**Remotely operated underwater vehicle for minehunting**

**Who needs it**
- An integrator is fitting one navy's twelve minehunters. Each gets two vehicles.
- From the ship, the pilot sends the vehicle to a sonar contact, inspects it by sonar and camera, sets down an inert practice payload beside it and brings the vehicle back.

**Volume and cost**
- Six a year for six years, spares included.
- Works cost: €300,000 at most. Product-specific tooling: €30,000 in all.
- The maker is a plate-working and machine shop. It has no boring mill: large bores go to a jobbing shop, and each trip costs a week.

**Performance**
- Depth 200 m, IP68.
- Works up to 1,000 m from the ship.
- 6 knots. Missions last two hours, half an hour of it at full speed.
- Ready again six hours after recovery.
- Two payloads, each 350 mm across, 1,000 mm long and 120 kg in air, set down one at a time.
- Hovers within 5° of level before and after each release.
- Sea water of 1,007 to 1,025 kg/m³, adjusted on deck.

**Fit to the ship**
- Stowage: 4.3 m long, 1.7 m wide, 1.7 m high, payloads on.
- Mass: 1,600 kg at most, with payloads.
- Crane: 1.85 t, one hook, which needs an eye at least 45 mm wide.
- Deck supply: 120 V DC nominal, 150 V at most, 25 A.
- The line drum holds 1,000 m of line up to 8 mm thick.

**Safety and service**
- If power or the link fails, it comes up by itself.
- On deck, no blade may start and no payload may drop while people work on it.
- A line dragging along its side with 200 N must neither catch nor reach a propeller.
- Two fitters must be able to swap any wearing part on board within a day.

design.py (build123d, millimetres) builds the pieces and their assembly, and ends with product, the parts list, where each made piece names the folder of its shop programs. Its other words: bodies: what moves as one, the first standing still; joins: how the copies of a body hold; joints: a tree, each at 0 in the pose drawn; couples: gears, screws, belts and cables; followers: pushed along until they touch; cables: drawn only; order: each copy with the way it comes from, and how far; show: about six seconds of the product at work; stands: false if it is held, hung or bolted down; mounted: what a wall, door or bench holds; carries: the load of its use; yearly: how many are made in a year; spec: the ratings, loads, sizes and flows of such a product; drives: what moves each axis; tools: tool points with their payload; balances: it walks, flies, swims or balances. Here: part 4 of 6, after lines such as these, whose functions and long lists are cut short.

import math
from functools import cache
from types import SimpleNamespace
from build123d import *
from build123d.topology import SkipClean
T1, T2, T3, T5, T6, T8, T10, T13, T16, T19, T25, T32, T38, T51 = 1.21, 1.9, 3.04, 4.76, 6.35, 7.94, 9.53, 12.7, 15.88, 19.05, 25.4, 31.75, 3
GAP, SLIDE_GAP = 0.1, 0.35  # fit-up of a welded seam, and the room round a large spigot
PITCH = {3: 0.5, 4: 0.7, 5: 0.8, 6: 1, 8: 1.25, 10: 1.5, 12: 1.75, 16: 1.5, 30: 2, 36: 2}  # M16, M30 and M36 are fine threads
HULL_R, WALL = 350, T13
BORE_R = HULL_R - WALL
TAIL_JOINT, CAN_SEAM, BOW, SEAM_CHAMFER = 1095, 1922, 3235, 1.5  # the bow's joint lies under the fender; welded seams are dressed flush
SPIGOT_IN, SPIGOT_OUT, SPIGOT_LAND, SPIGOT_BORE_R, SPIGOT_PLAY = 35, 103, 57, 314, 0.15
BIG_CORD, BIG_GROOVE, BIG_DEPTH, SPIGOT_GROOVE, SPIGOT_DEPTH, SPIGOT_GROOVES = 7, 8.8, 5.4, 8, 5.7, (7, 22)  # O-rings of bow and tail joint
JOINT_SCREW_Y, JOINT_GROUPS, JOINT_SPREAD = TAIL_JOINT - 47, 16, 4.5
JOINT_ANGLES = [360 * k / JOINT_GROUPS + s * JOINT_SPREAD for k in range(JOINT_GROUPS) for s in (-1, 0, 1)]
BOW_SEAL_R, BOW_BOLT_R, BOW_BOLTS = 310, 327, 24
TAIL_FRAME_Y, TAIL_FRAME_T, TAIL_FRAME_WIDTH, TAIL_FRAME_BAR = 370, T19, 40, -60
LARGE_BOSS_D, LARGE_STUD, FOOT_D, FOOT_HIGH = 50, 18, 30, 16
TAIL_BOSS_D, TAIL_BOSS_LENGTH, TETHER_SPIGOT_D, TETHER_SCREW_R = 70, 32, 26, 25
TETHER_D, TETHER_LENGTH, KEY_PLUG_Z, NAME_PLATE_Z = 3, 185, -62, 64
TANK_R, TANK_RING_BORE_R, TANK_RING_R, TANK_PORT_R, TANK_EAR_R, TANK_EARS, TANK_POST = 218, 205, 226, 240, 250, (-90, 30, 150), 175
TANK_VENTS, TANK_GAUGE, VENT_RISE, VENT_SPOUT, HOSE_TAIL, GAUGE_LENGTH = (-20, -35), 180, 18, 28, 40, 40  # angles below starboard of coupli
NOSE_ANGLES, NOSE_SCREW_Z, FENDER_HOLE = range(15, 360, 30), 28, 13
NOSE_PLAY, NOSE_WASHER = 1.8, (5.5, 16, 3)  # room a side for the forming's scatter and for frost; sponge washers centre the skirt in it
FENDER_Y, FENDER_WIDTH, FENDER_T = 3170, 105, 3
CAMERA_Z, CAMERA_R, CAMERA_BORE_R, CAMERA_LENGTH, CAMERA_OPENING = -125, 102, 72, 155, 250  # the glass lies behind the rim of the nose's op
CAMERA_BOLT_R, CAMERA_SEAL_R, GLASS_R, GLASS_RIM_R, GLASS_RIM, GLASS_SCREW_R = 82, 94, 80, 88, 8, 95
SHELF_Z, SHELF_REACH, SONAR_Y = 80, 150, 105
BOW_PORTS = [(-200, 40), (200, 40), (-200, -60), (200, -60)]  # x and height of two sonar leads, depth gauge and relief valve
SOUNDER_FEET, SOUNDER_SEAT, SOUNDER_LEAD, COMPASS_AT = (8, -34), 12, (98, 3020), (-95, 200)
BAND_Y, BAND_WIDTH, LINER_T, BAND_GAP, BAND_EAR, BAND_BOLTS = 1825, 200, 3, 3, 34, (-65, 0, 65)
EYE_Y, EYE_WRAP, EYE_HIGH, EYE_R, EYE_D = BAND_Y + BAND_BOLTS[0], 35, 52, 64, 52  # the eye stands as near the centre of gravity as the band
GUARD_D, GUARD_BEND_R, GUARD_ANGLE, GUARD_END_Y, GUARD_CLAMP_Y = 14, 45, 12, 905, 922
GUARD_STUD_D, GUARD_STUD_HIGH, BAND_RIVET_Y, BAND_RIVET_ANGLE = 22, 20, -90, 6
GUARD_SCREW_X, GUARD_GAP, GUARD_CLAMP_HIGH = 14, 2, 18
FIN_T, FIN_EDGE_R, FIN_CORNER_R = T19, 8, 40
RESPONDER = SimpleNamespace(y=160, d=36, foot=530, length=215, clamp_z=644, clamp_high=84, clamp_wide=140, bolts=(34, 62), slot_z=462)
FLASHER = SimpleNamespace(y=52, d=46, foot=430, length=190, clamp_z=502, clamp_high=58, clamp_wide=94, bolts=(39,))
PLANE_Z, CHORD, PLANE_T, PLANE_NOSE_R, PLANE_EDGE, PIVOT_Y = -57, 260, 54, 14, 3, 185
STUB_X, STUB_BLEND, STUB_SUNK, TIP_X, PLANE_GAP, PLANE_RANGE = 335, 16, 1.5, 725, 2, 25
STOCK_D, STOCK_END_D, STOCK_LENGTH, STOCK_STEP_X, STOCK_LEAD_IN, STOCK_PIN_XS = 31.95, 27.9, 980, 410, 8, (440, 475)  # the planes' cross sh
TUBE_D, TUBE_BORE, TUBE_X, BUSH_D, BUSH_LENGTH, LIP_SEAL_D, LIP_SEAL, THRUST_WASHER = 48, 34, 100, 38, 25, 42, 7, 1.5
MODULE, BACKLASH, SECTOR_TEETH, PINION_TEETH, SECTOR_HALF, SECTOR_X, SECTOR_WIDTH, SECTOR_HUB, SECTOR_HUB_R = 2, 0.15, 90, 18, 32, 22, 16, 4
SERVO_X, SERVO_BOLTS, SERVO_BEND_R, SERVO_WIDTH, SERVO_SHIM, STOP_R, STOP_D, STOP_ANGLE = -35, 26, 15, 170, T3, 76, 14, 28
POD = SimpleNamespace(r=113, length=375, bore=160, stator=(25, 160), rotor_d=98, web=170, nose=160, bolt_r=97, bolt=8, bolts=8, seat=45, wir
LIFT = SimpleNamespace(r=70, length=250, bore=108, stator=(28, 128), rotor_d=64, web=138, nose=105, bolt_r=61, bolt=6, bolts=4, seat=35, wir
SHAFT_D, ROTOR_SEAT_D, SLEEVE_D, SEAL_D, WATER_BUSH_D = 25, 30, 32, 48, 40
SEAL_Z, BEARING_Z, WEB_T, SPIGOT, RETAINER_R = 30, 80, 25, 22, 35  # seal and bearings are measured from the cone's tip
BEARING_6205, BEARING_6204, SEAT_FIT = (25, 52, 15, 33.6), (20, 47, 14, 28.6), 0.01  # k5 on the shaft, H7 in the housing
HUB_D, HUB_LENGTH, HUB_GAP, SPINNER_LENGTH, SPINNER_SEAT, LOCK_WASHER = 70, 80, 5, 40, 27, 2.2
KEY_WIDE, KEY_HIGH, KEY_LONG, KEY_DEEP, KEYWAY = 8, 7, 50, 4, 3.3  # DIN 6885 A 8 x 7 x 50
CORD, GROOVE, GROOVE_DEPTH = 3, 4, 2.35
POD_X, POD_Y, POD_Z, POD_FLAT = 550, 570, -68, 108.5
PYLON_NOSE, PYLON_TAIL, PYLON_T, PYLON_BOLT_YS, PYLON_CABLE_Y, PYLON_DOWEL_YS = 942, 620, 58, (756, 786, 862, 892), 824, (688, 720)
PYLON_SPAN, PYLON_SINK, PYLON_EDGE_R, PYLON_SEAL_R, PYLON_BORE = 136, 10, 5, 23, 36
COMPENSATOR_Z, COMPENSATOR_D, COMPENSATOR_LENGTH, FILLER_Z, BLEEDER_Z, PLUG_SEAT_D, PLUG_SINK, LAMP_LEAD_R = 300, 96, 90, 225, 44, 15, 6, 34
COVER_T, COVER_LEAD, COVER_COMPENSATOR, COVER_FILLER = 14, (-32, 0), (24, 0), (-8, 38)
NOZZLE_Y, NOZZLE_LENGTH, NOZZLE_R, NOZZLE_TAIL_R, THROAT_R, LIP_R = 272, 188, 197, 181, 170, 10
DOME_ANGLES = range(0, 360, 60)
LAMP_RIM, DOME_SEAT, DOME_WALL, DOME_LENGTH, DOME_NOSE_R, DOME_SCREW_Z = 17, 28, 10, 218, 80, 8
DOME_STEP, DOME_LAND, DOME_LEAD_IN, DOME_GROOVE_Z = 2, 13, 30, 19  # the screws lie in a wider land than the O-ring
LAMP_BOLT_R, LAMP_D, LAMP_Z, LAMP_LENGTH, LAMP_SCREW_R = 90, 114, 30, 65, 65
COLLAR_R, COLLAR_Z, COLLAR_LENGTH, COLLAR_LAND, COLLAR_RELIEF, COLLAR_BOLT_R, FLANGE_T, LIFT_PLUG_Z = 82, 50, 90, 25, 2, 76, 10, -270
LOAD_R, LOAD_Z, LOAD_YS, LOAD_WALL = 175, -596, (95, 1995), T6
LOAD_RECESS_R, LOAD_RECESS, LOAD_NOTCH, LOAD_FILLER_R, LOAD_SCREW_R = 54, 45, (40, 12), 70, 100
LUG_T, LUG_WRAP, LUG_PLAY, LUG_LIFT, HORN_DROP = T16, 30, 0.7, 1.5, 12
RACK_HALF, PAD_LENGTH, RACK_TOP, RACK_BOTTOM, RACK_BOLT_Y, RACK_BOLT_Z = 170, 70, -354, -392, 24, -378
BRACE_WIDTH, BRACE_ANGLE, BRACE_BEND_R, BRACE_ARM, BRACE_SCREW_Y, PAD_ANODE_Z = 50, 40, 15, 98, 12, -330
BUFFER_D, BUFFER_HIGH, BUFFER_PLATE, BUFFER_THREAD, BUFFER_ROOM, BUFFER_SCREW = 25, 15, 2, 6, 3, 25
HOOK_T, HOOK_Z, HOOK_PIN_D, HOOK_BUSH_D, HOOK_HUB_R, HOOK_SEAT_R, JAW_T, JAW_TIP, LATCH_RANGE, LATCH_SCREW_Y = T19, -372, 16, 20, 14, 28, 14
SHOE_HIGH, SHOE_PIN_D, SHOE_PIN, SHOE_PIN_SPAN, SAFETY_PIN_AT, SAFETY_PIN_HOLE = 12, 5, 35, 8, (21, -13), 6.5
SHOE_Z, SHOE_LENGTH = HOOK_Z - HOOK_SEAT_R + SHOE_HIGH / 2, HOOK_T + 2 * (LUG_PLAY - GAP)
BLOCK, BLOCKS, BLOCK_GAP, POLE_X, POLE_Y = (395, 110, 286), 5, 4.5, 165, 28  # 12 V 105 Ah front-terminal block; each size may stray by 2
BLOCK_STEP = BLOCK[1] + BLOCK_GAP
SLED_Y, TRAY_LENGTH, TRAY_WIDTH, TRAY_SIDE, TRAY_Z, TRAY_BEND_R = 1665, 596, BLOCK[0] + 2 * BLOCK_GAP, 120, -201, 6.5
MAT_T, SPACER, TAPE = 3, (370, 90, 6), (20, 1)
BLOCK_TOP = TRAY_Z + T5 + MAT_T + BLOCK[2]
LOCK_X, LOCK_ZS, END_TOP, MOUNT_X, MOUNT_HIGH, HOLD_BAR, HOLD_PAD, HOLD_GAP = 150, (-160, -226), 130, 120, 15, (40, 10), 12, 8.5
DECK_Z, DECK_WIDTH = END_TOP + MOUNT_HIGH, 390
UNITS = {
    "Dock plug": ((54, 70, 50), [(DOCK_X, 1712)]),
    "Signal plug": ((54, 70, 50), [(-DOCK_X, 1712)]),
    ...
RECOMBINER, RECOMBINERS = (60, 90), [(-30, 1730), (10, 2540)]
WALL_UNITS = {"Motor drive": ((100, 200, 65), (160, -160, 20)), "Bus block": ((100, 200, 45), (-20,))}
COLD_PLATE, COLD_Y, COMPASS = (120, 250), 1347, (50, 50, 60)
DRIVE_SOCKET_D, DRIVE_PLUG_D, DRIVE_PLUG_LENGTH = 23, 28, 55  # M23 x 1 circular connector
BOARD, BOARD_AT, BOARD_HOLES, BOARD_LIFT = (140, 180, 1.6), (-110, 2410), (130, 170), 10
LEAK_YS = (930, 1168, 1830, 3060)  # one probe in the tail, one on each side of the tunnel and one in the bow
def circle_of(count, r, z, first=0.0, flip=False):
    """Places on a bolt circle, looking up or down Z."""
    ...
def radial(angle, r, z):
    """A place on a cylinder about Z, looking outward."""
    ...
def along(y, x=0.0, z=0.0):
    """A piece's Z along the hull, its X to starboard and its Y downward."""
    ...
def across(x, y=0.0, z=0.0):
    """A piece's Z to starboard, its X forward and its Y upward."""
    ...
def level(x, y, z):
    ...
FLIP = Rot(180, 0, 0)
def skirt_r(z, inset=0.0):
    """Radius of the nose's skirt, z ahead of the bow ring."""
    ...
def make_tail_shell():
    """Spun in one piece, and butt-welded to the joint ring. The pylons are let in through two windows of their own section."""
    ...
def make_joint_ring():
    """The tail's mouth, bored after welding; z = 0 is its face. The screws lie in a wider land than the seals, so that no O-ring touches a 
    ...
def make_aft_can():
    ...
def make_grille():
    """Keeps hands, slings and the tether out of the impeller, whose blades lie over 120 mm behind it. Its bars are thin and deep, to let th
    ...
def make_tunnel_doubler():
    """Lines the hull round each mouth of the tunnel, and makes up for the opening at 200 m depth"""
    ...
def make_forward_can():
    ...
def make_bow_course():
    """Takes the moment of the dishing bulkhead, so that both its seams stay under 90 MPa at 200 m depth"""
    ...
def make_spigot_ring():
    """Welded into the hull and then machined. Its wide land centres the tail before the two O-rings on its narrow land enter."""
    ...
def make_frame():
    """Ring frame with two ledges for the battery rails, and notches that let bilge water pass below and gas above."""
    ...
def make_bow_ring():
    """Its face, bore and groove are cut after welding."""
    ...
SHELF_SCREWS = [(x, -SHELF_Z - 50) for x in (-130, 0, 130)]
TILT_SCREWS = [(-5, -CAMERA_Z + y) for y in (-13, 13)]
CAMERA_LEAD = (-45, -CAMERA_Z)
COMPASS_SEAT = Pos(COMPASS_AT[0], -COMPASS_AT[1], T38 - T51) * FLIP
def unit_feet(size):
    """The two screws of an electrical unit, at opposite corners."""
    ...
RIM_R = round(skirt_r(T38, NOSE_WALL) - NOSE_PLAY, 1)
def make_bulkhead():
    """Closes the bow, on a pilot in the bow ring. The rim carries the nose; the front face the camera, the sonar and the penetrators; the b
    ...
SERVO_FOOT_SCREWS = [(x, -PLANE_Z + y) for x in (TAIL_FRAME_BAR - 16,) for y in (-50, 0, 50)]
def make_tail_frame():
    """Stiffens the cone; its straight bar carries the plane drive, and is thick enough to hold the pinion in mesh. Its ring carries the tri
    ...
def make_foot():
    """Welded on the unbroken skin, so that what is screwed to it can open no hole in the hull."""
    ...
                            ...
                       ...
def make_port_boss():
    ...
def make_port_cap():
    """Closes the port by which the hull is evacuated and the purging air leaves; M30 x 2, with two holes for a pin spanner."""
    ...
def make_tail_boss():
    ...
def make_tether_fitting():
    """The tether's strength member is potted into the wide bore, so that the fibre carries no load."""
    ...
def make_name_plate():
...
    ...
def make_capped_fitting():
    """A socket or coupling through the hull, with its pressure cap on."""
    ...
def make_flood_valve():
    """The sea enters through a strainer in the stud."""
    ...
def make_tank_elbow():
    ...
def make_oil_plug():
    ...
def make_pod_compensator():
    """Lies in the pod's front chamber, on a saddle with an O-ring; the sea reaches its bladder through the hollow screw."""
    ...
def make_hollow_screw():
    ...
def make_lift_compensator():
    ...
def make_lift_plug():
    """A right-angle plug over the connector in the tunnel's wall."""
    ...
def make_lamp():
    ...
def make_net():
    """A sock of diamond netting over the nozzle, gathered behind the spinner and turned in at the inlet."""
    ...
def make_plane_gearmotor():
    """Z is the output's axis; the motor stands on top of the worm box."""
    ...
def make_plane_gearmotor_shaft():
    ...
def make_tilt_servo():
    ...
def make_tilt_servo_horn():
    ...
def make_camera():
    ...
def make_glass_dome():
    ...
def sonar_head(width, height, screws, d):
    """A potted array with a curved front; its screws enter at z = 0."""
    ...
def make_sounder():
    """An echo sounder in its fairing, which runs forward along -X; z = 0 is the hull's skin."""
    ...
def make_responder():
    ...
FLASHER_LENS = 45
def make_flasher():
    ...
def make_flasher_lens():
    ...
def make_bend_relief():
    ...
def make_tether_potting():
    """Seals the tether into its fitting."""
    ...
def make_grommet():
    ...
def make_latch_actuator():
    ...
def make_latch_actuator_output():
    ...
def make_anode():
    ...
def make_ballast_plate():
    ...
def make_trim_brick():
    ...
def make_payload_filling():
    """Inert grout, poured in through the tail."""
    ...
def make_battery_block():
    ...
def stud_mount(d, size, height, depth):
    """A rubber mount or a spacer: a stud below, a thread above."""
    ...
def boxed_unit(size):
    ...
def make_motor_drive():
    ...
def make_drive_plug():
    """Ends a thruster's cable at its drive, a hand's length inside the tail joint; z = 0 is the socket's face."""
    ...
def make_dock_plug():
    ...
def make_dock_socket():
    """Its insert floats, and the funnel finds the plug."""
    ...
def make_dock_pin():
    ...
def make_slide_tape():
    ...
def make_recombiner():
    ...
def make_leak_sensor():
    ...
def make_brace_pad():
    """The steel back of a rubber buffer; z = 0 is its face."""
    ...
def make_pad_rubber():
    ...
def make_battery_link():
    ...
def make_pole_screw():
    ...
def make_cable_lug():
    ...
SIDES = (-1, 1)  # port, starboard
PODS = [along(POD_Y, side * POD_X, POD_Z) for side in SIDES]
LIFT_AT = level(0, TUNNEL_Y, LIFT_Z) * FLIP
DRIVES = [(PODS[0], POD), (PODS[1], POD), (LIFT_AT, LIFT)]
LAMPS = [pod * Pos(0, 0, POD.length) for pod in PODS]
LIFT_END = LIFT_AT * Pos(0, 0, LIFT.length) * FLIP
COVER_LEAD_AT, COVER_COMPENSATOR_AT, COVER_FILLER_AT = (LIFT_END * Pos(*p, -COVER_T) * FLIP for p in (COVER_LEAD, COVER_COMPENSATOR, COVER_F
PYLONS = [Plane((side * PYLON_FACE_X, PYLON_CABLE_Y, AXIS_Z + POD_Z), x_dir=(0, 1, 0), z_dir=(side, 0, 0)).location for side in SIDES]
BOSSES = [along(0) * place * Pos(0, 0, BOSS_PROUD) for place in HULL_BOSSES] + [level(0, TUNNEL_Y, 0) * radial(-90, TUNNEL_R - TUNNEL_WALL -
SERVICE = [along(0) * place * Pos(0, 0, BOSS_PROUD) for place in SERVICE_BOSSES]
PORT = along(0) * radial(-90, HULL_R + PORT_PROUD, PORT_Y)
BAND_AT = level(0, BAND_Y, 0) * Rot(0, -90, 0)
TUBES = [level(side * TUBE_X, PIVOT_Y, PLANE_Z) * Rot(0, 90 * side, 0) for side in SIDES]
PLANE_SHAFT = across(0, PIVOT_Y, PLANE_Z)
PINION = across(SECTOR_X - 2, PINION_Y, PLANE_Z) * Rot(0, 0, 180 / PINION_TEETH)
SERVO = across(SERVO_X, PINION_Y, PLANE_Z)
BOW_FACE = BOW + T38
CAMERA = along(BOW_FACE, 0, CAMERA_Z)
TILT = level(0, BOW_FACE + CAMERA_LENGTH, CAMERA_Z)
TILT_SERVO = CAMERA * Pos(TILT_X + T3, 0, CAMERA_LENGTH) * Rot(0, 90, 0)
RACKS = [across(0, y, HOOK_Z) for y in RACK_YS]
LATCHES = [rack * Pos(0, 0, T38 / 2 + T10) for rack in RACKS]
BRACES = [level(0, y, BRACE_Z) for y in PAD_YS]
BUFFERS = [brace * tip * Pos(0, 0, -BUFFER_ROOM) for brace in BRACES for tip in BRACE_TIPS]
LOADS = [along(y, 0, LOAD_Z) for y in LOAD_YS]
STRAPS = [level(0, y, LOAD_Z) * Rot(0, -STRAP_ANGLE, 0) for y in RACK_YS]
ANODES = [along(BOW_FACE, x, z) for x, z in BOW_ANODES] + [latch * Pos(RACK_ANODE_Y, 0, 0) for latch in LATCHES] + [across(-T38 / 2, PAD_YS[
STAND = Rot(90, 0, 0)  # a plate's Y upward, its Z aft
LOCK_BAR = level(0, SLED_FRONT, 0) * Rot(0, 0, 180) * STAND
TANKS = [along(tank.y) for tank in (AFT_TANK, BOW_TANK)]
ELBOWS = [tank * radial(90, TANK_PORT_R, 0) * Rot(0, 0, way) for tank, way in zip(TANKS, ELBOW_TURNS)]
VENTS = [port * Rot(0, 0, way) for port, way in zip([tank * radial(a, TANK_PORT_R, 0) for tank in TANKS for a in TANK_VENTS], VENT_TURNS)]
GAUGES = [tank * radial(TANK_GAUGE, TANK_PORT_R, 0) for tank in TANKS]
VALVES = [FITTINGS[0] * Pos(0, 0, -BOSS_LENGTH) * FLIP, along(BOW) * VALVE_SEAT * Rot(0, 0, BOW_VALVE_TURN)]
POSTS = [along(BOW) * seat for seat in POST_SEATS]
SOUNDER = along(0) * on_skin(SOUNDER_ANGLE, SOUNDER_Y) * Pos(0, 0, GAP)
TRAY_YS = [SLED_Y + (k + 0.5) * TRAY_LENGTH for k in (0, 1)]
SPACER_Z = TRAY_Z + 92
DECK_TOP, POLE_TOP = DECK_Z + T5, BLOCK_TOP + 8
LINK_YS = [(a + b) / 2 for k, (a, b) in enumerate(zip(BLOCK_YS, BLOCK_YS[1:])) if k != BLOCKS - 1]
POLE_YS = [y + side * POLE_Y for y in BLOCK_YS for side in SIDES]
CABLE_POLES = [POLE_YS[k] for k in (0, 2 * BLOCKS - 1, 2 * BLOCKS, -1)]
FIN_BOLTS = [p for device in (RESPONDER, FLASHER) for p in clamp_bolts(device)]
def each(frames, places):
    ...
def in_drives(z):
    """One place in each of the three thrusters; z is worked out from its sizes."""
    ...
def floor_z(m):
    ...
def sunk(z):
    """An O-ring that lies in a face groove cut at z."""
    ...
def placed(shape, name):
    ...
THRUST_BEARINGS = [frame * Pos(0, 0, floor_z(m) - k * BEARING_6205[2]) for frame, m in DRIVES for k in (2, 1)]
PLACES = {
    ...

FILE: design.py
    "Tank screw": each(TANKS[:1], circle_of(len(TANK_EARS), TANK_EAR_R, T38 / 2, TANK_EARS[0])) + each(POSTS, [Pos(0, 0, TANK_POST + T38)]),
    "Tank elbow": ELBOWS,
    "Flood valve": VALVES,
    "Vent elbow": VENTS,
    "Tank gauge": GAUGES,
    "Tank coupling": SERVICE[0:4:2],
    "Tank relief": SERVICE[1:4:2],
    "Tail boss": [along(0)],
    "Port boss": [PORT],
    "Port cap": [PORT],
    "Port cap seal": [PORT * Pos(0, 0, -7)],
    "Joint seal": [along(TAIL_JOINT - SPIGOT_OUT + z + SPIGOT_GROOVE / 2) for z in SPIGOT_GROOVES],
    "Joint screw": [along(0) * radial(a, HULL_R, JOINT_SCREW_Y) for a in JOINT_ANGLES],
    "Tether fitting": [along(0)],
    "Tether seal": [along(10 + GROOVE / 2)],
    "Tether screw": each([along(0)], circle_of(4, TETHER_SCREW_R, -8, 45, True)),
    "Tether potting": [along(0)],
    "Bend relief": [along(-TETHER_LENGTH)],
    "Key plug": [along(0, 0, KEY_PLUG_Z) * FLIP],
    "Name plate": [along(0, 0, NAME_PLATE_Z) * FLIP],
    "Upper fin": [across(0)],
    "Lower fin": [across(0)],
    "Responder": [level(0, RESPONDER.y, RESPONDER.foot)],
    "Flasher": [level(0, FLASHER.y, FLASHER.foot)],
    "Flasher lens": [level(0, FLASHER.y, FLASHER.foot + FLASHER.length - FLASHER_LENS)],
    "Responder saddle": [across(0, RESPONDER.y, RESPONDER.clamp_z) * Rot(0, a, 0) for a in (180, 0)],
    "Flasher saddle": [across(0, FLASHER.y, FLASHER.clamp_z) * Rot(0, a, 0) for a in (180, 0)],
    "Saddle screw": [across(FIN_T / 2 + T2, y, z) for y, z in FIN_BOLTS],
    "Saddle nut": [across(-FIN_T / 2 - T2, y, z) * FLIP for y, z in FIN_BOLTS],
    "Band": [BAND_AT],
    "Band liner": [along(BAND_Y - BAND_WIDTH / 2)],
    "Band block": [BAND_AT * Pos(0, y, 0) * Rot(a, 0, 0) for a in (90, -90) for y in BAND_BOLTS],
    "Band screw": [BAND_AT * Pos(BAND_BOLT_X, y, BAND_BLOCK) for y in BAND_BOLTS],
    "Band nut": [BAND_AT * Pos(BAND_BOLT_X, y, -BAND_BLOCK) * FLIP for y in BAND_BOLTS],
    "Band rivet": each([BAND_AT], BAND_RIVETS),
    "Lifting eye": [level(0, EYE_Y + T10 / 2, 0) * STAND],
    "Port guard": [level(0, BAND_Y + BAND_WIDTH / 2, 0)],
    "Starboard guard": [level(0, BAND_Y + BAND_WIDTH / 2, 0)],
    "Guard stud": [along(BAND_Y + (BAND_WIDTH - GUARD_STUD_D) / 2) * radial(a, BAND_R + T3 + GAP, 0) for a in (180 - GUARD_ANGLE, GUARD_ANGLE)],
    "Guard clamp": each(PODS, [Pos(0, POD.r + GUARD_GAP, GUARD_CLAMP_Y - POD_Y) * Rot(-90, 0, 0)]),
    "Guard screw": each(PODS, [place * Pos(0, 0, GUARD_GAP + GUARD_CLAMP_HIGH - 1) for place in GUARD_SCREWS]),
    # tail planes
    "Bearing tube": TUBES,
    "Plane bush": each(TUBES, [FLIP, Pos(0, 0, OUTER_BUSH + BUSH_LENGTH)]),
    "Plane seal": each(TUBES, [Pos(0, 0, TUBE_LENGTH - k * LIP_SEAL) for k in (2, 1)]),
    "Thrust washer": each(TUBES, [Pos(0, 0, TUBE_LENGTH)]),
    "Port stub": [level(0, PIVOT_Y, PLANE_Z)],
    "Starboard stub": [level(0, PIVOT_Y, PLANE_Z)],
    "Plane shaft": [PLANE_SHAFT],
    "Tail plane": [level(side * (STUB_X + PLANE_GAP), PIVOT_Y, PLANE_Z) * Rot(0, 90 - 90 * side, 0) for side in SIDES],
    "Plane pin": [level(side * x, PIVOT_Y, PLANE_Z - 25) for side in SIDES for x in STOCK_PIN_XS] + [PLANE_SHAFT * radial(0, -25, SECTOR_PIN_X)],
    "Sector": [across(SECTOR_X, PIVOT_Y, PLANE_Z)],
    "Pinion": [PINION],
    "Pinion pin": [PINION * radial(0, -14, 29)],
    "Plane gearmotor": [SERVO],
    "Plane gearmotor shaft": [PINION],
    "Gearmotor screw": [SERVO * Pos(i * SERVO_BOLTS, j * SERVO_BOLTS, -T10) * FLIP for i in SIDES for j in SIDES],
    "Stop screw": [across(SERVO_X - T10, PIVOT_Y + y, PLANE_Z + z) * FLIP for y, z in STOPS],
    "Stop post": [across(SERVO_X, PIVOT_Y + y, PLANE_Z + z) for y, z in STOPS],
    "Servo bracket": [across(SERVO_X, SERVO_WEB_Y, PLANE_Z) * FLIP],
    "Servo shim": [along(TAIL_FRAME_Y + TAIL_FRAME_T)],
    "Servo bracket screw": [along(TAIL_FRAME_Y + TAIL_FRAME_T + SERVO_SHIM + T10) * Pos(*p) for p in SERVO_FOOT_SCREWS],
    # the three thrusters: port, starboard, lift
    "Port pod tube": PODS[:1],
    "Starboard pod tube": PODS[1:],
    "Lift housing": [LIFT_AT],
    "Pod cone": PODS,
    "Lift cone": [LIFT_AT],
    "Lift cover": [LIFT_END],
    "Pod seal": each(PODS, [Pos(0, 0, 11), Pos(0, 0, POD.length - 11)]),
    "Lift seal": [LIFT_AT * Pos(0, 0, 11), LIFT_END * Pos(0, 0, 11)],
    "Pod cone screw": each(PODS, cone_bolts(POD, -POD.seat)),
    "Lift cone screw": each([LIFT_AT], cone_bolts(LIFT, -LIFT.seat)),
    "Lift cover screw": each([LIFT_END], cone_bolts(LIFT, -COVER_T)),
    "Collar screw": each([LIFT_AT], circle_of(4, COLLAR_BOLT_R, COLLAR_Z - FLANGE_T, 0, True)),
    "Pod stator": PODS,
    "Pod rotor": PODS,
    "Lift stator": [LIFT_AT],
    "Lift rotor": [LIFT_AT],
    "Pod shaft": PODS,
    "Lift shaft": [LIFT_AT],
    "Key": [frame * Pos(r - KEY_DEEP, 0, z + 5) for frame, m in DRIVES for z, r in key_seats(m)],
    "Shaft seal ring": in_drives(lambda m: 9.3 - m.nose),
    "Shaft sleeve": in_drives(lambda m: -m.nose - HUB_GAP),
    "Water bush": in_drives(lambda m: -m.nose),
    "Seal seat": in_drives(lambda m: SEAL_Z - m.nose),
    "Seal head": in_drives(lambda m: SEAL_Z - m.nose),
    "Thrust bearing inner": THRUST_BEARINGS,
    "Thrust bearing outer": THRUST_BEARINGS,
    "Bearing retainer": in_drives(floor_z),
    "Retainer screw": each(in_drives(floor_z), circle_of(4, RETAINER_R, T6)),
    "Far bearing inner": in_drives(lambda m: m.web + 1),
    "Far bearing outer": in_drives(lambda m: m.web + 1),
    "Resolver stator": in_drives(lambda m: m.web + 19),
    "Resolver rotor": in_drives(lambda m: m.web + 19),
    "Pod compensator": each(PODS, [Pos(0, 0, COMPENSATOR_Z)]),
    "Hollow screw": each(PODS, [radial(90, POD.r - 8, COMPENSATOR_Z)]),
    "Lift compensator": [COVER_COMPENSATOR_AT],
    "Oil plug": [place * Pos(0, 0, -PLUG_SINK) for (frame, m), filler in zip(DRIVES, [*each(PODS, [radial(90, POD.r, FILLER_Z)]), COVER_FILLER_AT]) for place in (frame * bleeder(m), filler)],
    "Port propeller": in_drives(hub_z)[:1],
    "Starboard propeller": in_drives(hub_z)[1:2],
    "Impeller": in_drives(hub_z)[2:],
    "Spinner": in_drives(lambda m: hub_z(m) - HUB_LENGTH / 2),
    "Spinner washer": each(in_drives(lambda m: hub_z(m) - HUB_LENGTH / 2 - SPINNER_SEAT), [FLIP]),
    "Spinner screw": each(in_drives(lambda m: hub_z(m) - HUB_LENGTH / 2 - SPINNER_SEAT - LOCK_WASHER), [FLIP]),
    "Nozzle": [along(NOZZLE_Y, side * POD_X, POD_Z) for side in SIDES],
    "Net": [along(NOZZLE_Y, side * POD_X, POD_Z) for side in SIDES],
    "Nozzle arm": each(PODS, [place * STAND * Pos(0, 0, -T10 / 2) for place in circle_of(4, 0, 0, 45)]),
    "Pylon": PYLONS,
    "Pylon seal": each(PYLONS, [sunk(0)]),
    "Pylon bolt": each(PYLONS, [Pos(y - PYLON_CABLE_Y, 0, PYLON_SINK - PYLON_SPAN) * FLIP for y in PYLON_BOLT_YS]),
    "Pylon dowel": each(PYLONS, [Pos(y - PYLON_CABLE_Y, 0, -14) for y in PYLON_DOWEL_YS]),
    "Lamp head": LAMPS,
    "Lamp head washer": each(LAMPS, circle_of(6, LAMP_BOLT_R, LAMP_RIM + DOME_SEAT - 8, 30)),
    "Lamp head screw": each(LAMPS, circle_of(6, LAMP_BOLT_R, LAMP_RIM + DOME_SEAT - 7, 30)),
    "Lamp": each(LAMPS, [Pos(0, 0, LAMP_Z)]),
    "Lamp ring": each(LAMPS, [Pos(0, 0, LAMP_Z + LAMP_LENGTH)]),
    "Lamp screw": each(LAMPS, circle_of(3, LAMP_SCREW_R, LAMP_Z + LAMP_LENGTH + T5, 90)),
    "Lamp dome": each(LAMPS, [Pos(0, 0, LAMP_RIM)]),
    "Dome seal": each(LAMPS, [Pos(0, 0, LAMP_RIM + DOME_GROOVE_Z + GROOVE / 2)]),
    "Dome screw": each(LAMPS, [radial(a, POD.r, LAMP_RIM + DOME_SCREW_Z) for a in DOME_ANGLES]),
    "Hull penetrator": BOSSES[:4] + [along(BOW_FACE, x, z) for x, z in BOW_PORTS[:2]] + [along(BOW_FACE, CAMERA_LEAD[0], CAMERA_Z)],
    "Pod penetrator": [pod * pylon_places(side, [PYLON_CABLE_Y])[0] for pod, side in zip(PODS, SIDES)],
    "Motor penetrator": each(LAMPS, [Pos(0, -LAMP_LEAD_R, -SPIGOT) * FLIP]) + [COVER_LEAD_AT],
    "Lift socket": BOSSES[4:],
    "Lift plug": BOSSES[4:],
    # bow
    "Bulkhead": [along(BOW)],
    "Bow seal": [along(BOW - BIG_DEPTH + BIG_CORD / 2)],
    "Bow bolt": each([along(BOW_FACE)], circle_of(BOW_BOLTS, BOW_BOLT_R, 0, 180 / BOW_BOLTS)),
    "Nose": [along(BOW)],
    "Nose screw": [along(BOW) * radial(a, skirt_r(NOSE_SCREW_Z), NOSE_SCREW_Z) for a in NOSE_ANGLES],
    "Nose washer": [along(BOW) * radial(a, RIM_R, NOSE_SCREW_Z) for a in NOSE_ANGLES],
    "Fender": [along(FENDER_Y)],
    "Camera housing": [CAMERA],
    "Camera housing seal": [CAMERA * sunk(0)],
    "Camera housing screw": each([CAMERA], circle_of(6, CAMERA_BOLT_R, -T51, 0, True)),
    "Glass dome": [CAMERA * Pos(0, 0, CAMERA_LENGTH)],
    "Glass seal": [CAMERA * sunk(CAMERA_LENGTH)],
    "Glass ring": [CAMERA * Pos(0, 0, CAMERA_LENGTH)],
    "Glass screw": each([CAMERA], circle_of(6, GLASS_SCREW_R, CAMERA_LENGTH + 15)),
    "Tilt bracket": [CAMERA],
    "Tilt bracket screw": [along(BOW_FACE + T3) * Pos(*p) for p in TILT_SCREWS],
    "Tilt servo": [TILT_SERVO],
    "Tilt servo horn": [TILT_SERVO],
    "Tilt servo screw": [TILT_SERVO * Pos(22, y, -T3) * FLIP for y in (-12, 12)],
    "Camera cradle": [TILT],
    "Cradle screw": [TILT * Pos(CRADLE_X - T2, y, 0) * Rot(0, -90, 0) for y in (-7, 7)] + [TILT * Pos(0, y, -CRADLE_DROP - T2) * FLIP for y in (-10, 10)],
    "Camera": [TILT],
    "Sonar shelf": [level(0, BOW_FACE + SHELF_REACH, SHELF_Z) * Rot(0, 0, -90)],
    "Shelf screw": [along(BOW_FACE + T5) * Pos(*p) for p in SHELF_SCREWS],
    "Sonar receiver": [level(0, BOW_FACE + SONAR_Y, SHELF_Z + T5)],
    "Receiver screw": [level(x, BOW_FACE + SONAR_Y, SHELF_Z) * FLIP for x in RECEIVER_SCREWS],
    "Sonar projector": [level(0, BOW_FACE + SONAR_Y, SHELF_Z) * Rot(0, 180, 0)],
    "Projector screw": [level(x, BOW_FACE + SONAR_Y, SHELF_Z + T5) for x in PROJECTOR_SCREWS],
    "Depth gauge": [along(BOW_FACE, *BOW_PORTS[2])],
    "Relief valve": [along(BOW_FACE, *BOW_PORTS[3])],
    "Echo sounder": [SOUNDER],
    "Sounder screw": [SOUNDER * Pos(x, 0, FOOT_HIGH + SOUNDER_SEAT) for x in SOUNDER_FEET],
    "Compass": [along(BOW) * COMPASS_SEAT],
    "Compass screw": [along(BOW) * COMPASS_SEAT * Pos(*p, 3) for p in unit_feet(COMPASS)],
    "Anode": ANODES,
    "Anode screw": each(ANODES, [Pos(0, 0, 10)]),
    # racks and payloads: rear, front
    "Aft keel pad": [across(0, PAD_YS[0])],
    "Cone keel pad": [across(0, PAD_YS[1])],
    "Keel pad": [across(0, y) for y in PAD_YS[2:]],
    "Rack plate": each(RACKS, [Pos(0, 0, -T38 / 2 - T10), Pos(0, 0, T38 / 2)]),
    "Rack bolt": [across(-T38 / 2 - T10, y + side * RACK_BOLT_Y, RACK_BOLT_Z) * FLIP for y in PAD_YS for side in SIDES],
    "Rack nut": [across(T38 / 2 + T10, y + side * RACK_BOLT_Y, RACK_BOLT_Z) for y in PAD_YS for side in SIDES],
    "Sway brace": BRACES,
    "Brace screw": each(BRACES, [Pos(0, side * BRACE_SCREW_Y, 0) * FLIP for side in SIDES]),
    "Brace pad": BUFFERS,
    "Pad rubber": BUFFERS,
    "Pad screw": each(BUFFERS, [Pos(0, 0, BUFFER_SCREW - BUFFER_THREAD)]),
    "Pad nut": each(BRACES, [tip * Pos(0, 0, T10) for tip in BRACE_TIPS]),
    "Hook": each(RACKS, [Pos(0, 0, -HOOK_T / 2)]),
    "Hook pin": RACKS,
    "Hook dowel": each(RACKS, [radial(0, -HOOK_HUB_R, 0)]),
    "Hook bush": each(RACKS, [FLIP * Pos(0, 0, T38 / 2), Pos(0, 0, T38 / 2)]),
    "Latch actuator": LATCHES,
    "Latch actuator output": LATCHES,
    "Latch screw": each(LATCHES, [Pos(side * LATCH_SCREW_Y, 0, 6) for side in SIDES]),
    "Payload nose": LOADS,
    "Payload tail": LOADS,
    "Payload filling": LOADS,
    "Payload cap": LOADS,
    "Payload plug": LOADS,
    "Payload cap screw": each(LOADS, circle_of(4, LOAD_SCREW_R, CAP_SCREW_Z, 45, True)),
    "Payload eye": each(LOADS, [CAP_EYE]),
    "Payload handle": each(LOADS, [HANDLE_SEAT]),
    "Payload strap": STRAPS,
    "Strap block": each(STRAPS, [Rot(a, 0, 0) for a in (90, -90)]),
    "Strap screw": each(STRAPS, [Pos(STRAP_BOLT_X, y, STRAP_BLOCK) for y in STRAP_BOLTS]),
    "Strap nut": each(STRAPS, [Pos(STRAP_BOLT_X, y, -STRAP_BLOCK) * FLIP for y in STRAP_BOLTS]),
    "Payload lug": [level(0, y + LUG_T / 2, LOAD_Z) * STAND for y in RACK_YS],
    "Lug shoe": [across(-SHOE_LENGTH / 2, y, SHOE_Z) for y in RACK_YS],
    "Shoe pin": [across(-SHOE_PIN / 2, y + side * SHOE_PIN_SPAN / 2, SHOE_Z) for y in RACK_YS for side in SIDES],
    # battery sled and electronics
    "Battery tray": [level(0, y, TRAY_Z) for y in TRAY_YS],
    "Tray mat": [level(0, y, TRAY_Z + T5) for y in TRAY_YS],
    "Block spacer": [place for y in TRAY_YS for place in (*[level(0, y + (n - BLOCKS / 2) * BLOCK_STEP, SPACER_Z) * STAND for n in range(BLOCKS + 1)],
                                                          *[level(side * (TRAY_WIDTH - BLOCK_GAP) / 2, y, SPACER_Z) * Rot(0, 0, 90) * STAND for side in SIDES])],
    "Tray end": [level(0, y + T10 / 2, 0) * STAND for y in END_YS],
    "Battery block": [level(0, y, TRAY_Z + T5 + MAT_T) for y in BLOCK_YS],
    "Battery link": [level(POLE_X, y, POLE_TOP) for y in LINK_YS],
    "Cable lug": [level(POLE_X, y, POLE_TOP) for y in CABLE_POLES],
    "Pole screw": [level(POLE_X, y, POLE_TOP + T2) for y in POLE_YS],
    "Hold pad": [level(0, y, BLOCK_TOP + HOLD_GAP - HOLD_PAD) for y in TRAY_YS],
    "Hold bar": [level(0, SLED_MIDDLE, BLOCK_TOP + HOLD_GAP)],
    "Hold screw": [level(0, y, BLOCK_TOP + HOLD_GAP + HOLD_BAR[1]) for y in END_YS],
    "Deck mount": [level(x, y, END_TOP) for x, y in MOUNT_PLACES],
    "Deck": [level(0, SLED_MIDDLE, DECK_Z)],
    "Grommet": [level(x, y, DECK_Z) for x, y in DECK_WINDOWS],
    "Deck screw": [level(x, y, DECK_TOP) for x, y in MOUNT_PLACES],
    **{name: [level(x, y, DECK_TOP) for x, y in places] for name, (_, places) in UNITS.items()},
    "Unit screw": [level(x, y, DECK_TOP + 3) for x, y in UNIT_SCREWS],
    "Recombiner": [level(x, y, DECK_TOP) for x, y in RECOMBINERS],
    "Board spacer": [level(x, y, DECK_TOP) for x, y in BOARD_POSTS],
    "Vehicle board": [level(*BOARD_AT, DECK_TOP + BOARD_LIFT)],
    "Board screw": [level(x, y, DECK_TOP + BOARD_LIFT + BOARD[2]) for x, y in BOARD_POSTS],
    "Lock bar": [LOCK_BAR],
    "Lock screw": [LOCK_BAR * Pos(side * LOCK_X, z, T6) for z in LOCK_ZS for side in SIDES],
    "Leak sensor": [level(0, y, -math.sqrt(BORE_R ** 2 - 10 ** 2)) for y in LEAK_YS],
}

if __name__ == "__main__":
    assembly = Compound(children=[
        *placed(make_aft_can(), "Aft can"),  # Aft can
        *placed(make_forward_can(), "Forward can"),  # Forward can
        *placed(make_frame(), "Frame"),  # Frame

        *placed(make_spigot_ring(), "Spigot ring"),  # Spigot ring
        *placed(make_bow_ring(), "Bow ring"),  # Bow ring
        *placed(make_rail(), "Rail"),  # Rail
        *placed(make_tunnel(), "Tunnel"),  # Tunnel
        *placed(make_lift_collar(), "Lift collar"),  # Lift collar
        *placed(make_tunnel_strut(), "Tunnel strut"),  # Tunnel strut
        *placed(make_penetrator_boss(), "Penetrator boss"),  # Penetrator boss
        *placed(make_line_lug(), "Line lug"),  # Line lug
        *placed(make_tail_shell(), "Tail shell"),  # Tail shell
        *placed(make_tail_frame(), "Tail frame"),  # Tail frame
        *placed(make_joint_ring(), "Joint ring"),  # Joint ring
        *placed(make_tail_boss(), "Tail boss"),  # Tail boss
        *placed(make_port_boss(), "Port boss"),  # Port boss
        *placed(make_port_cap(), "Port cap"),  # Port cap
        *placed(make_tether_fitting(), "Tether fitting"),  # Tether fitting
        *placed(make_name_plate(), "Name plate"),  # Name plate
        *placed(make_upper_fin(), "Upper fin"),  # Upper fin
        *placed(make_lower_fin(), "Lower fin"),  # Lower fin
        *placed(make_responder_saddle(), "Responder saddle"),  # Responder saddle
        *placed(make_flasher_saddle(), "Flasher saddle"),  # Flasher saddle
        *placed(make_band(), "Band"),  # Band
        *placed(make_band_liner(), "Band liner"),  # Band liner
        *placed(make_lifting_eye(), "Lifting eye"),  # Lifting eye
        *placed(make_port_guard(), "Port guard"),  # Port guard
        *placed(make_starboard_guard(), "Starboard guard"),  # Starboard guard
        *placed(make_guard_clamp(), "Guard clamp"),  # Guard clamp
        *placed(make_bearing_tube(), "Bearing tube"),  # Bearing tube
        *placed(make_plane_bush(), "Plane bush"),  # Plane bush
        *placed(make_port_stub(), "Port stub"),  # Port stub
        *placed(make_starboard_stub(), "Starboard stub"),  # Starboard stub
        *placed(make_plane_shaft(), "Plane shaft"),  # Plane shaft
        *placed(make_tail_plane(), "Tail plane"),  # Tail plane
        *placed(make_sector(), "Sector"),  # Sector
        *placed(make_pinion(), "Pinion"),  # Pinion
        *placed(make_stop_post(), "Stop post"),  # Stop post
        *placed(make_servo_bracket(), "Servo bracket"),  # Servo bracket
        *placed(make_port_pod_tube(), "Port pod tube"),  # Port pod tube
        *placed(make_starboard_pod_tube(), "Starboard pod tube"),  # Starboard pod tube
        *placed(make_lift_housing(), "Lift housing"),  # Lift housing
        *placed(make_pod_cone(), "Pod cone"),  # Pod cone
        *placed(make_lift_cone(), "Lift cone"),  # Lift cone
        *placed(make_lift_cover(), "Lift cover"),  # Lift cover
        *placed(make_pod_shaft(), "Pod shaft"),  # Pod shaft
        *placed(make_lift_shaft(), "Lift shaft"),  # Lift shaft
        *placed(make_shaft_sleeve(), "Shaft sleeve"),  # Shaft sleeve
        *placed(make_water_bush(), "Water bush"),  # Water bush
        *placed(make_bearing_retainer(), "Bearing retainer"),  # Bearing retainer
        *placed(make_port_propeller(), "Port propeller"),  # Port propeller
        *placed(make_starboard_propeller(), "Starboard propeller"),  # Starboard propeller
        *placed(make_impeller(), "Impeller"),  # Impeller
        *placed(make_spinner(), "Spinner"),  # Spinner
        *placed(make_nozzle(), "Nozzle"),  # Nozzle
        *placed(make_nozzle_arm(), "Nozzle arm"),  # Nozzle arm
        *placed(make_pylon(), "Pylon"),  # Pylon
        *placed(make_lamp_head(), "Lamp head"),  # Lamp head
        *placed(make_lamp_ring(), "Lamp ring"),  # Lamp ring
        *placed(make_lamp_dome(), "Lamp dome"),  # Lamp dome
        *placed(make_bulkhead(), "Bulkhead"),  # Bulkhead
        *placed(make_nose(), "Nose"),  # Nose
        *placed(make_fender(), "Fender"),  # Fender
        *placed(make_camera_housing(), "Camera housing"),  # Camera housing
        *placed(make_glass_ring(), "Glass ring"),  # Glass ring
        *placed(make_tilt_bracket(), "Tilt bracket"),  # Tilt bracket
        *placed(make_camera_cradle(), "Camera cradle"),  # Camera cradle
        *placed(make_sonar_shelf(), "Sonar shelf"),  # Sonar shelf
        *placed(make_aft_keel_pad(), "Aft keel pad"),  # Aft keel pad
        *placed(make_cone_keel_pad(), "Cone keel pad"),  # Cone keel pad
        *placed(make_keel_pad(), "Keel pad"),  # Keel pad
        *placed(make_rack_plate(), "Rack plate"),  # Rack plate
        *placed(make_sway_brace(), "Sway brace"),  # Sway brace
        *placed(make_hook(), "Hook"),  # Hook
        *placed(make_hook_pin(), "Hook pin"),  # Hook pin
        *placed(make_hook_bush(), "Hook bush"),  # Hook bush
        *placed(make_payload_nose(), "Payload nose"),  # Payload nose
        *placed(make_payload_tail(), "Payload tail"),  # Payload tail
        *placed(make_payload_cap(), "Payload cap"),  # Payload cap
        *placed(make_payload_plug(), "Payload plug"),  # Payload plug
        *placed(make_payload_strap(), "Payload strap"),  # Payload strap
        *placed(make_payload_lug(), "Payload lug"),  # Payload lug
        *placed(make_battery_tray(), "Battery tray"),  # Battery tray
        *placed(make_tray_end(), "Tray end"),  # Tray end
        *placed(make_tray_mat(), "Tray mat"),  # Tray mat
        *placed(make_hold_pad(), "Hold pad"),  # Hold pad
        *placed(make_hold_bar(), "Hold bar"),  # Hold bar
        *placed(make_deck(), "Deck"),  # Deck
        *placed(make_lock_bar(), "Lock bar"),  # Lock bar
        *placed(make_vehicle_board(), "Vehicle board"),  # Vehicle board
        *placed(make_tunnel_doubler(), "Tunnel doubler"),  # Tunnel doubler
        *placed(make_band_block(), "Band block"),  # Band block
        *placed(make_strap_block(), "Strap block"),  # Strap block
        *placed(make_bow_course(), "Bow course"),  # Bow course
        *placed(make_large_boss(), "Large boss"),  # Large boss
        *placed(make_grille(), "Grille"),  # Grille
        *placed(make_aft_tank_shell(), "Aft tank shell"),  # Aft tank shell
        *placed(make_bow_tank_shell(), "Bow tank shell"),  # Bow tank shell
        *placed(make_tank_ring(), "Tank ring"),  # Tank ring
        *placed(make_tank_lug(), "Tank lug"),  # Tank lug
        *placed(make_tank_post(), "Tank post"),  # Tank post
        *placed(make_servo_shim(), "Servo shim"),  # Servo shim
        *placed(make_dock_plate(), "Dock plate"),  # Dock plate
        *placed(make_cold_plate(), "Cold plate"),  # Cold plate
        *placed(make_block_spacer(), "Block spacer"),  # Block spacer
        *placed(make_payload_handle(), "Payload handle"),  # Payload handle
        *placed(make_foot(), "Foot"),  # Foot
        *placed(make_lug_shoe(), "Lug shoe"),  # Lug shoe
        *placed(make_guard_stud(), "Guard stud"),  # Guard stud
        *placed(flat_screw(8, 25), "Joint screw"),  # Joint screw
        *placed(cap_screw(8, 45), "Ballast screw"),  # Ballast screw
        *placed(cap_screw(8, 70), "Brick screw"),  # Brick screw
        *placed(make_trim_brick(), "Trim brick"),  # Trim brick
        *placed(cap_screw(10, 55), "Tank screw"),  # Tank screw
        *placed(button_screw(5, 12), "Grille screw"),  # Grille screw
        *placed(cap_screw(8, 25), "Sounder screw"),  # Sounder screw
        *placed(cap_screw(4, 10), "Wall screw"),  # Wall screw
        *placed(cap_screw(4, 10), "Compass screw"),  # Compass screw
        *placed(cap_screw(5, 16), "Tether screw"),  # Tether screw
        *placed(cap_screw(5, 30), "Saddle screw"),  # Saddle screw
        *placed(cap_screw(10, 65), "Band screw"),  # Band screw
        *placed(cap_screw(5, 30), "Guard screw"),  # Guard screw
        *placed(cap_screw(6, 20), "Gearmotor screw"),  # Gearmotor screw
        *placed(cap_screw(8, 25), "Stop screw"),  # Stop screw
        *placed(cap_screw(8, 25), "Servo bracket screw"),  # Servo bracket screw
        *placed(cap_screw(8, 60), "Pod cone screw"),  # Pod cone screw
        *placed(cap_screw(6, 45), "Lift cone screw"),  # Lift cone screw
        *placed(cap_screw(6, 25), "Lift cover screw"),  # Lift cover screw
        *placed(cap_screw(6, 20), "Collar screw"),  # Collar screw
        *placed(cap_screw(5, 16), "Retainer screw"),  # Retainer screw
        *placed(cap_screw(10, 50), "Spinner screw"),  # Spinner screw
        *placed(cap_screw(12, 140), "Pylon bolt"),  # Pylon bolt
        *placed(cap_screw(6, 50), "Lamp head screw"),  # Lamp head screw
        *placed(cap_screw(5, 65), "Lamp screw"),  # Lamp screw
        *placed(button_screw(5, 20), "Dome screw"),  # Dome screw
        *placed(cap_screw(10, 55), "Bow bolt"),  # Bow bolt
        *placed(flat_screw(5, 16), "Nose screw"),  # Nose screw
        *placed(cap_screw(6, 60), "Camera housing screw"),  # Camera housing screw
        *placed(cap_screw(5, 25), "Glass screw"),  # Glass screw
        *placed(cap_screw(5, 12), "Tilt bracket screw"),  # Tilt bracket screw
        *placed(button_screw(3, 10), "Tilt servo screw"),  # Tilt servo screw
        *placed(button_screw(3, 6), "Cradle screw"),  # Cradle screw
        *placed(cap_screw(8, 16), "Shelf screw"),  # Shelf screw
        *placed(cap_screw(6, 16), "Receiver screw"),  # Receiver screw
        *placed(flat_screw(5, 16), "Projector screw"),  # Projector screw
        *placed(cap_screw(8, 20), "Anode screw"),  # Anode screw
        *placed(cap_screw(8, 70), "Rack bolt"),  # Rack bolt
        *placed(flat_screw(8, 25), "Brace screw"),  # Brace screw
        *placed(cap_screw(5, 16), "Latch screw"),  # Latch screw
        *placed(cap_screw(6, 25), "Payload cap screw"),  # Payload cap screw
        *placed(cap_screw(6, 40), "Strap screw"),  # Strap screw
        *placed(make_pole_screw(), "Pole screw"),  # Pole screw
        *placed(cap_screw(5, 20), "Hold screw"),  # Hold screw
        *placed(cap_screw(5, 12), "Deck screw"),  # Deck screw
        *placed(cap_screw(4, 8), "Unit screw"),  # Unit screw
        *placed(cap_screw(3, 6), "Board screw"),  # Board screw
        *placed(cap_screw(8, 16), "Lock screw"),  # Lock screw
        *placed(button_screw(8, BUFFER_SCREW), "Pad screw"),  # Pad screw
        *placed(nut(5), "Saddle nut"),  # Saddle nut
        *placed(nut(10), "Band nut"),  # Band nut
        *placed(nut(8), "Rack nut"),  # Rack nut
        *placed(nut(6), "Strap nut"),  # Strap nut
        *placed(nut(8, 4), "Pad nut"),  # Pad nut
        *placed(coiled_pin(8, 50), "Plane pin"),  # Plane pin
        *placed(coiled_pin(5, 28), "Pinion pin"),  # Pinion pin
        *placed(coiled_pin(4, 28), "Hook dowel"),  # Hook dowel
        *placed(dowel(8, 24), "Pylon dowel"),  # Pylon dowel
        *placed(dowel(8, 24), "Joint dowel"),  # Joint dowel
        *placed(dowel(SHOE_PIN_D, SHOE_PIN), "Shoe pin"),  # Shoe pin
        *placed(make_band_rivet(), "Band rivet"),  # Band rivet
        *placed(o_ring(29, 3), "Port cap seal"),  # Port cap seal
        *placed(o_ring(652, 7), "Joint seal"),  # Joint seal
        *placed(o_ring(21, 3), "Tether seal"),  # Tether seal
        *placed(o_ring(155, 3), "Pod seal"),  # Pod seal
        *placed(o_ring(103, 3), "Lift seal"),  # Lift seal
        *placed(o_ring(21.8, 2), "Shaft seal ring"),  # Shaft seal ring
        *placed(o_ring(201, 3), "Dome seal"),  # Dome seal
        *placed(o_ring(613, 7), "Bow seal"),  # Bow seal
        *placed(o_ring(185, 3), "Camera housing seal"),  # Camera housing seal
        *placed(o_ring(157, 3), "Glass seal"),  # Glass seal
        *placed(inner_ring(BEARING_6205), "Thrust bearing inner"),  # Thrust bearing inner
        *placed(outer_ring(BEARING_6205), "Thrust bearing outer"),  # Thrust bearing outer
        *placed(inner_ring(BEARING_6204), "Far bearing inner"),  # Far bearing inner
        *placed(outer_ring(BEARING_6204), "Far bearing outer"),  # Far bearing outer
        *placed(make_key(), "Key"),  # Key
        *placed(make_pylon_seal(), "Pylon seal"),  # Pylon seal
        *placed(ring(STOCK_D, LIP_SEAL_D, 0, LIP_SEAL), "Plane seal"),  # Plane seal
        *placed(ring(32.3, 46, 0, THRUST_WASHER), "Thrust washer"),  # Thrust washer
        *placed(ring(8.4, 24, 0, 2), "Ballast washer"),  # Ballast washer
        *placed(ring(6.7, 11, 0, 1), "Lamp head washer"),  # Lamp head washer
        *placed(ring(10.7, 16.6, 0, LOCK_WASHER), "Spinner washer"),  # Spinner washer
        *placed(ring(*NOSE_WASHER[:2], 0, NOSE_WASHER[2]), "Nose washer"),  # Nose washer
        *placed(make_grommet(), "Grommet"),  # Grommet
        *placed(make_tether_potting(), "Tether potting"),  # Tether potting
        *placed(make_eye_bolt(), "Payload eye"),  # Payload eye
        *placed(stator(POD), "Pod stator"),  # Pod stator
        *placed(rotor(POD), "Pod rotor"),  # Pod rotor
        *placed(stator(LIFT), "Lift stator"),  # Lift stator
        *placed(rotor(LIFT), "Lift rotor"),  # Lift rotor
        *placed(ring(34, SEAL_D + 0.09, 0, 10), "Seal seat"),  # Seal seat
        *placed(make_seal_head(), "Seal head"),  # Seal head
        *placed(ring(30, 51.96, 0, 16), "Resolver stator"),  # Resolver stator
        *placed(ring(12.03, 29.4, 0, 15), "Resolver rotor"),  # Resolver rotor
        *placed(make_pod_compensator(), "Pod compensator"),  # Pod compensator
        *placed(make_hollow_screw(), "Hollow screw"),  # Hollow screw
        *placed(make_lift_compensator(), "Lift compensator"),  # Lift compensator
        *placed(make_oil_plug(), "Oil plug"),  # Oil plug
        *placed(make_net(), "Net"),  # Net
        *placed(make_lamp(), "Lamp"),  # Lamp
        *placed(make_penetrator(), "Hull penetrator"),  # Hull penetrator
        *placed(make_penetrator(), "Motor penetrator"),  # Motor penetrator
        *placed(make_penetrator(), "Lift socket"),  # Lift socket
        *placed(make_capped_fitting(), "Charging socket"),  # Charging socket
        *placed(make_capped_fitting(), "Purge coupling"),  # Purge coupling
        *placed(make_pod_penetrator(), "Pod penetrator"),  # Pod penetrator
        *placed(make_drive_plug(), "Drive plug"),  # Drive plug
        *placed(make_lift_plug(), "Lift plug"),  # Lift plug
        *placed(make_flood_valve(), "Flood valve"),  # Flood valve
        *placed(make_tank_elbow(), "Tank elbow"),  # Tank elbow
        *placed(make_vent_elbow(), "Vent elbow"),  # Vent elbow
        *placed(tailed_unit(36), "Tank coupling"),  # Tank coupling
        *placed(tailed_unit(30), "Tank relief"),  # Tank relief
        *placed(threaded_unit(24, GAUGE_LENGTH), "Tank gauge"),  # Tank gauge
        *placed(threaded_unit(28, 40), "Main switch"),  # Main switch
        *placed(make_key_plug(), "Key plug"),  # Key plug
        *placed(threaded_unit(28, 60), "Depth gauge"),  # Depth gauge
        *placed(threaded_unit(28, 30), "Relief valve"),  # Relief valve
        *placed(make_sounder(), "Echo sounder"),  # Echo sounder
        *placed(make_bend_relief(), "Bend relief"),  # Bend relief
        *placed(make_responder(), "Responder"),  # Responder
        *placed(make_flasher(), "Flasher"),  # Flasher
        *placed(make_flasher_lens(), "Flasher lens"),  # Flasher lens
        *placed(make_plane_gearmotor(), "Plane gearmotor"),  # Plane gearmotor
        *placed(make_plane_gearmotor_shaft(), "Plane gearmotor shaft"),  # Plane gearmotor shaft
        *placed(make_tilt_servo(), "Tilt servo"),  # Tilt servo
        *placed(make_tilt_servo_horn(), "Tilt servo horn"),  # Tilt servo horn
        *placed(make_camera(), "Camera"),  # Camera
        *placed(make_glass_dome(), "Glass dome"),  # Glass dome
        *placed(sonar_head(330, 70, RECEIVER_SCREWS, 6), "Sonar receiver"),  # Sonar receiver
        *placed(sonar_head(200, 50, PROJECTOR_SCREWS, 5), "Sonar projector"),  # Sonar projector
        *placed(make_anode(), "Anode"),  # Anode
        *placed(make_ballast_plate(), "Ballast plate"),  # Ballast plate
        *placed(make_latch_actuator(), "Latch actuator"),  # Latch actuator
        *placed(make_latch_actuator_output(), "Latch actuator output"),  # Latch actuator output
        *placed(make_payload_filling(), "Payload filling"),  # Payload filling
        *placed(make_battery_block(), "Battery block"),  # Battery block
        *placed(make_cable_lug(), "Cable lug"),  # Cable lug
        *placed(make_battery_link(), "Battery link"),  # Battery link
        *placed(stud_mount(5, 20, MOUNT_HIGH, 9), "Deck mount"),  # Deck mount
        *placed(stud_mount(3, 5.5, BOARD_LIFT, 6), "Board spacer"),  # Board spacer
        *placed(make_brace_pad(), "Brace pad"),  # Brace pad
        *placed(make_pad_rubber(), "Pad rubber"),  # Pad rubber
        *placed(make_slide_tape(), "Slide tape"),  # Slide tape
        *placed(make_dock_pin(), "Dock pin"),  # Dock pin
        *placed(make_dock_socket(), "Dock socket"),  # Dock socket
        *placed(make_dock_plug(), "Dock plug"),  # Dock plug
        *placed(make_dock_socket(), "Signal socket"),  # Signal socket
        *placed(make_dock_plug(), "Signal plug"),  # Signal plug
        *placed(make_recombiner(), "Recombiner"),  # Recombiner
        *placed(make_leak_sensor(), "Leak sensor"),  # Leak sensor
        *placed(make_motor_drive(), "Motor drive"),  # Motor drive
        *placed(boxed_unit(WALL_UNITS["Bus block"][0]), "Bus block"),  # Bus block
        *placed(boxed_unit(UNITS["Contactor"][0]), "Contactor"),  # Contactor
        *placed(boxed_unit(UNITS["Main fuse"][0]), "Main fuse"),  # Main fuse
        *placed(boxed_unit(UNITS["Converter"][0]), "Converter"),  # Converter
        *placed(boxed_unit(UNITS["Computer"][0]), "Computer"),  # Computer
        *placed(boxed_unit(UNITS["Fibre multiplexer"][0]), "Fibre multiplexer"),  # Fibre multiplexer
        *placed(boxed_unit(UNITS["Sonar processor"][0]), "Sonar processor"),  # Sonar processor
        *placed(boxed_unit(UNITS["Safety relay"][0]), "Safety relay"),  # Safety relay
        *placed(boxed_unit(UNITS["Charge relay"][0]), "Charge relay"),  # Charge relay
        *placed(boxed_unit(UNITS["Hydrogen sensor"][0]), "Hydrogen sensor"),  # Hydrogen sensor
        *placed(boxed_unit(UNITS["Service disconnect"][0]), "Service disconnect"),  # Service disconnect
        *placed(boxed_unit(COMPASS), "Compass"),  # Compass
    ])


# ---------------------------------------------------------------- the product
ALLOY, HULL_ALLOY, SHEET_ALLOY, STAINLESS, BRONZE, ACETAL, RUBBER = "aluminium 6061-T6", "aluminium 5083-H111", "aluminium 5052-H32", "stainless steel 316", "phosphor bronze", "acetal (POM)", "rubber EPDM"
ORANGE, POD_ORANGE, OLIVE, BARE, STEEL, BLACK_RUBBER = "#f4713f paint", "#f2681f paint", "#56603a paint", "aluminium", "stainless steel", "black rubber"
PLANE_MOTOR = "geared DC motor 24 V 60 W, self-locking worm 180:1, 13 N m at 17 rpm, with potentiometer"
TILT_MOTOR = "geared servo 24 V 6 W 1.5 N m with potentiometer"
LATCH_MOTOR = "subsea rotary actuator 24 V 20 W, planetary gearbox 257:1, 15 N m, with holding brake and position switches"
BUFFER = "rubber buffer 25 x 15 with M8 thread, 45 Shore, 140 N/mm"
DRIVE_THREAD = {"d": DRIVE_SOCKET_D, "pitch": 1}
SLEEVE_THREAD = {"d": 18, "pitch": 1, "from": [0, 0, 16], "to": [0, 0, 9]}


def male(d, length):
    return [{"male": True, "d": d, "pitch": PITCH[d], "from": [0, 0, 0], "to": [0, 0, -length]}]


def female(d, depth, places, way):
    return [{"male": False, "d": d, "pitch": PITCH[d], "from": [x, y, z], "to": [x, y, z + way * depth]} for x, y, z in places]


def fastener(name): return {"bought": name, "material": STAINLESS, "finish": STEEL}
def seal(name): return {"bought": name, "material": "rubber NBR", "finish": BLACK_RUBBER}
def unit(name, finish, grams, threads=None): return {"bought": name, "finish": finish, "grams": grams, **({"threads": threads} if threads else {})}


MADE = {
    "Aft can": (HULL_ALLOY, ORANGE),
    "Forward can": (HULL_ALLOY, ORANGE),
    "Frame": (HULL_ALLOY, BARE),
    "Spigot ring": (HULL_ALLOY, BARE),
    "Bow ring": (HULL_ALLOY, ORANGE),
    "Rail": (ALLOY, BARE),
    "Tunnel": (HULL_ALLOY, ORANGE),
    "Lift collar": (ALLOY, ORANGE),
    "Tunnel strut": (SHEET_ALLOY, ORANGE),
    "Penetrator boss": (ALLOY, ORANGE),
    "Line lug": (SHEET_ALLOY, ORANGE),
    "Tail shell": (HULL_ALLOY, ORANGE),
    "Tail frame": (HULL_ALLOY, BARE),
    "Joint ring": (HULL_ALLOY, ORANGE),
    "Tail boss": (ALLOY, ORANGE),
    "Port boss": (ALLOY, ORANGE),
    "Port cap": (STAINLESS, STEEL),
    "Tether fitting": (STAINLESS, STEEL),
    "Name plate": (STAINLESS, STEEL),
    "Upper fin": (SHEET_ALLOY, ORANGE),
    "Lower fin": (SHEET_ALLOY, ORANGE),
    "Responder saddle": (STAINLESS, STEEL),
    "Flasher saddle": (STAINLESS, STEEL),
    "Band": (STAINLESS, STEEL),
    "Band liner": (RUBBER, BLACK_RUBBER),
    "Lifting eye": (STAINLESS, STEEL),
    "Port guard": (STAINLESS, STEEL),
    "Starboard guard": (STAINLESS, STEEL),
    "Guard clamp": (ALLOY, ORANGE),
    "Bearing tube": (ALLOY, BARE),
    "Plane bush": (ACETAL, "white plastic"),
    "Port stub": ("PA12", ORANGE),
    "Starboard stub": ("PA12", ORANGE),
    "Plane shaft": (STAINLESS, STEEL),
    "Tail plane": ("PA12", ORANGE),
    "Sector": (BRONZE, "bronze"),
    "Pinion": (STAINLESS, STEEL),
    "Stop post": (STAINLESS, STEEL),
    "Servo bracket": (SHEET_ALLOY, BARE),
    "Port pod tube": (ALLOY, POD_ORANGE),
    "Starboard pod tube": (ALLOY, POD_ORANGE),
    "Lift housing": (ALLOY, ORANGE),
    "Pod cone": (ALLOY, POD_ORANGE),
    "Lift cone": (ALLOY, ORANGE),
    "Lift cover": (ALLOY, ORANGE),
    "Pod shaft": (STAINLESS, STEEL),
    "Lift shaft": (STAINLESS, STEEL),
    "Shaft sleeve": (STAINLESS, STEEL),
    "Water bush": (ACETAL, "white plastic"),
    "Bearing retainer": (SHEET_ALLOY, BARE),
    "Port propeller": (STAINLESS, STEEL),
    "Starboard propeller": (STAINLESS, STEEL),
    "Impeller": (STAINLESS, STEEL),
    "Spinner": (STAINLESS, STEEL),
    "Nozzle": (ALLOY, POD_ORANGE),
    "Nozzle arm": (SHEET_ALLOY, POD_ORANGE),
    "Pylon": (ALLOY, ORANGE),
    "Lug shoe": (BRONZE, "bronze"),
    "Lamp head": (ALLOY, POD_ORANGE),
    "Lamp ring": (SHEET_ALLOY, ORANGE),
    "Lamp dome": ("acrylic", "clear"),
    "Bulkhead": (ALLOY, BARE),
    "Nose": ("ASA", ORANGE),
    "Fender": (RUBBER, BLACK_RUBBER),
    "Camera housing": (ALLOY, "black paint"),
    "Glass ring": (ACETAL, "black plastic"),
    "Tilt bracket": (SHEET_ALLOY, BARE),
    "Camera cradle": (SHEET_ALLOY, BARE),
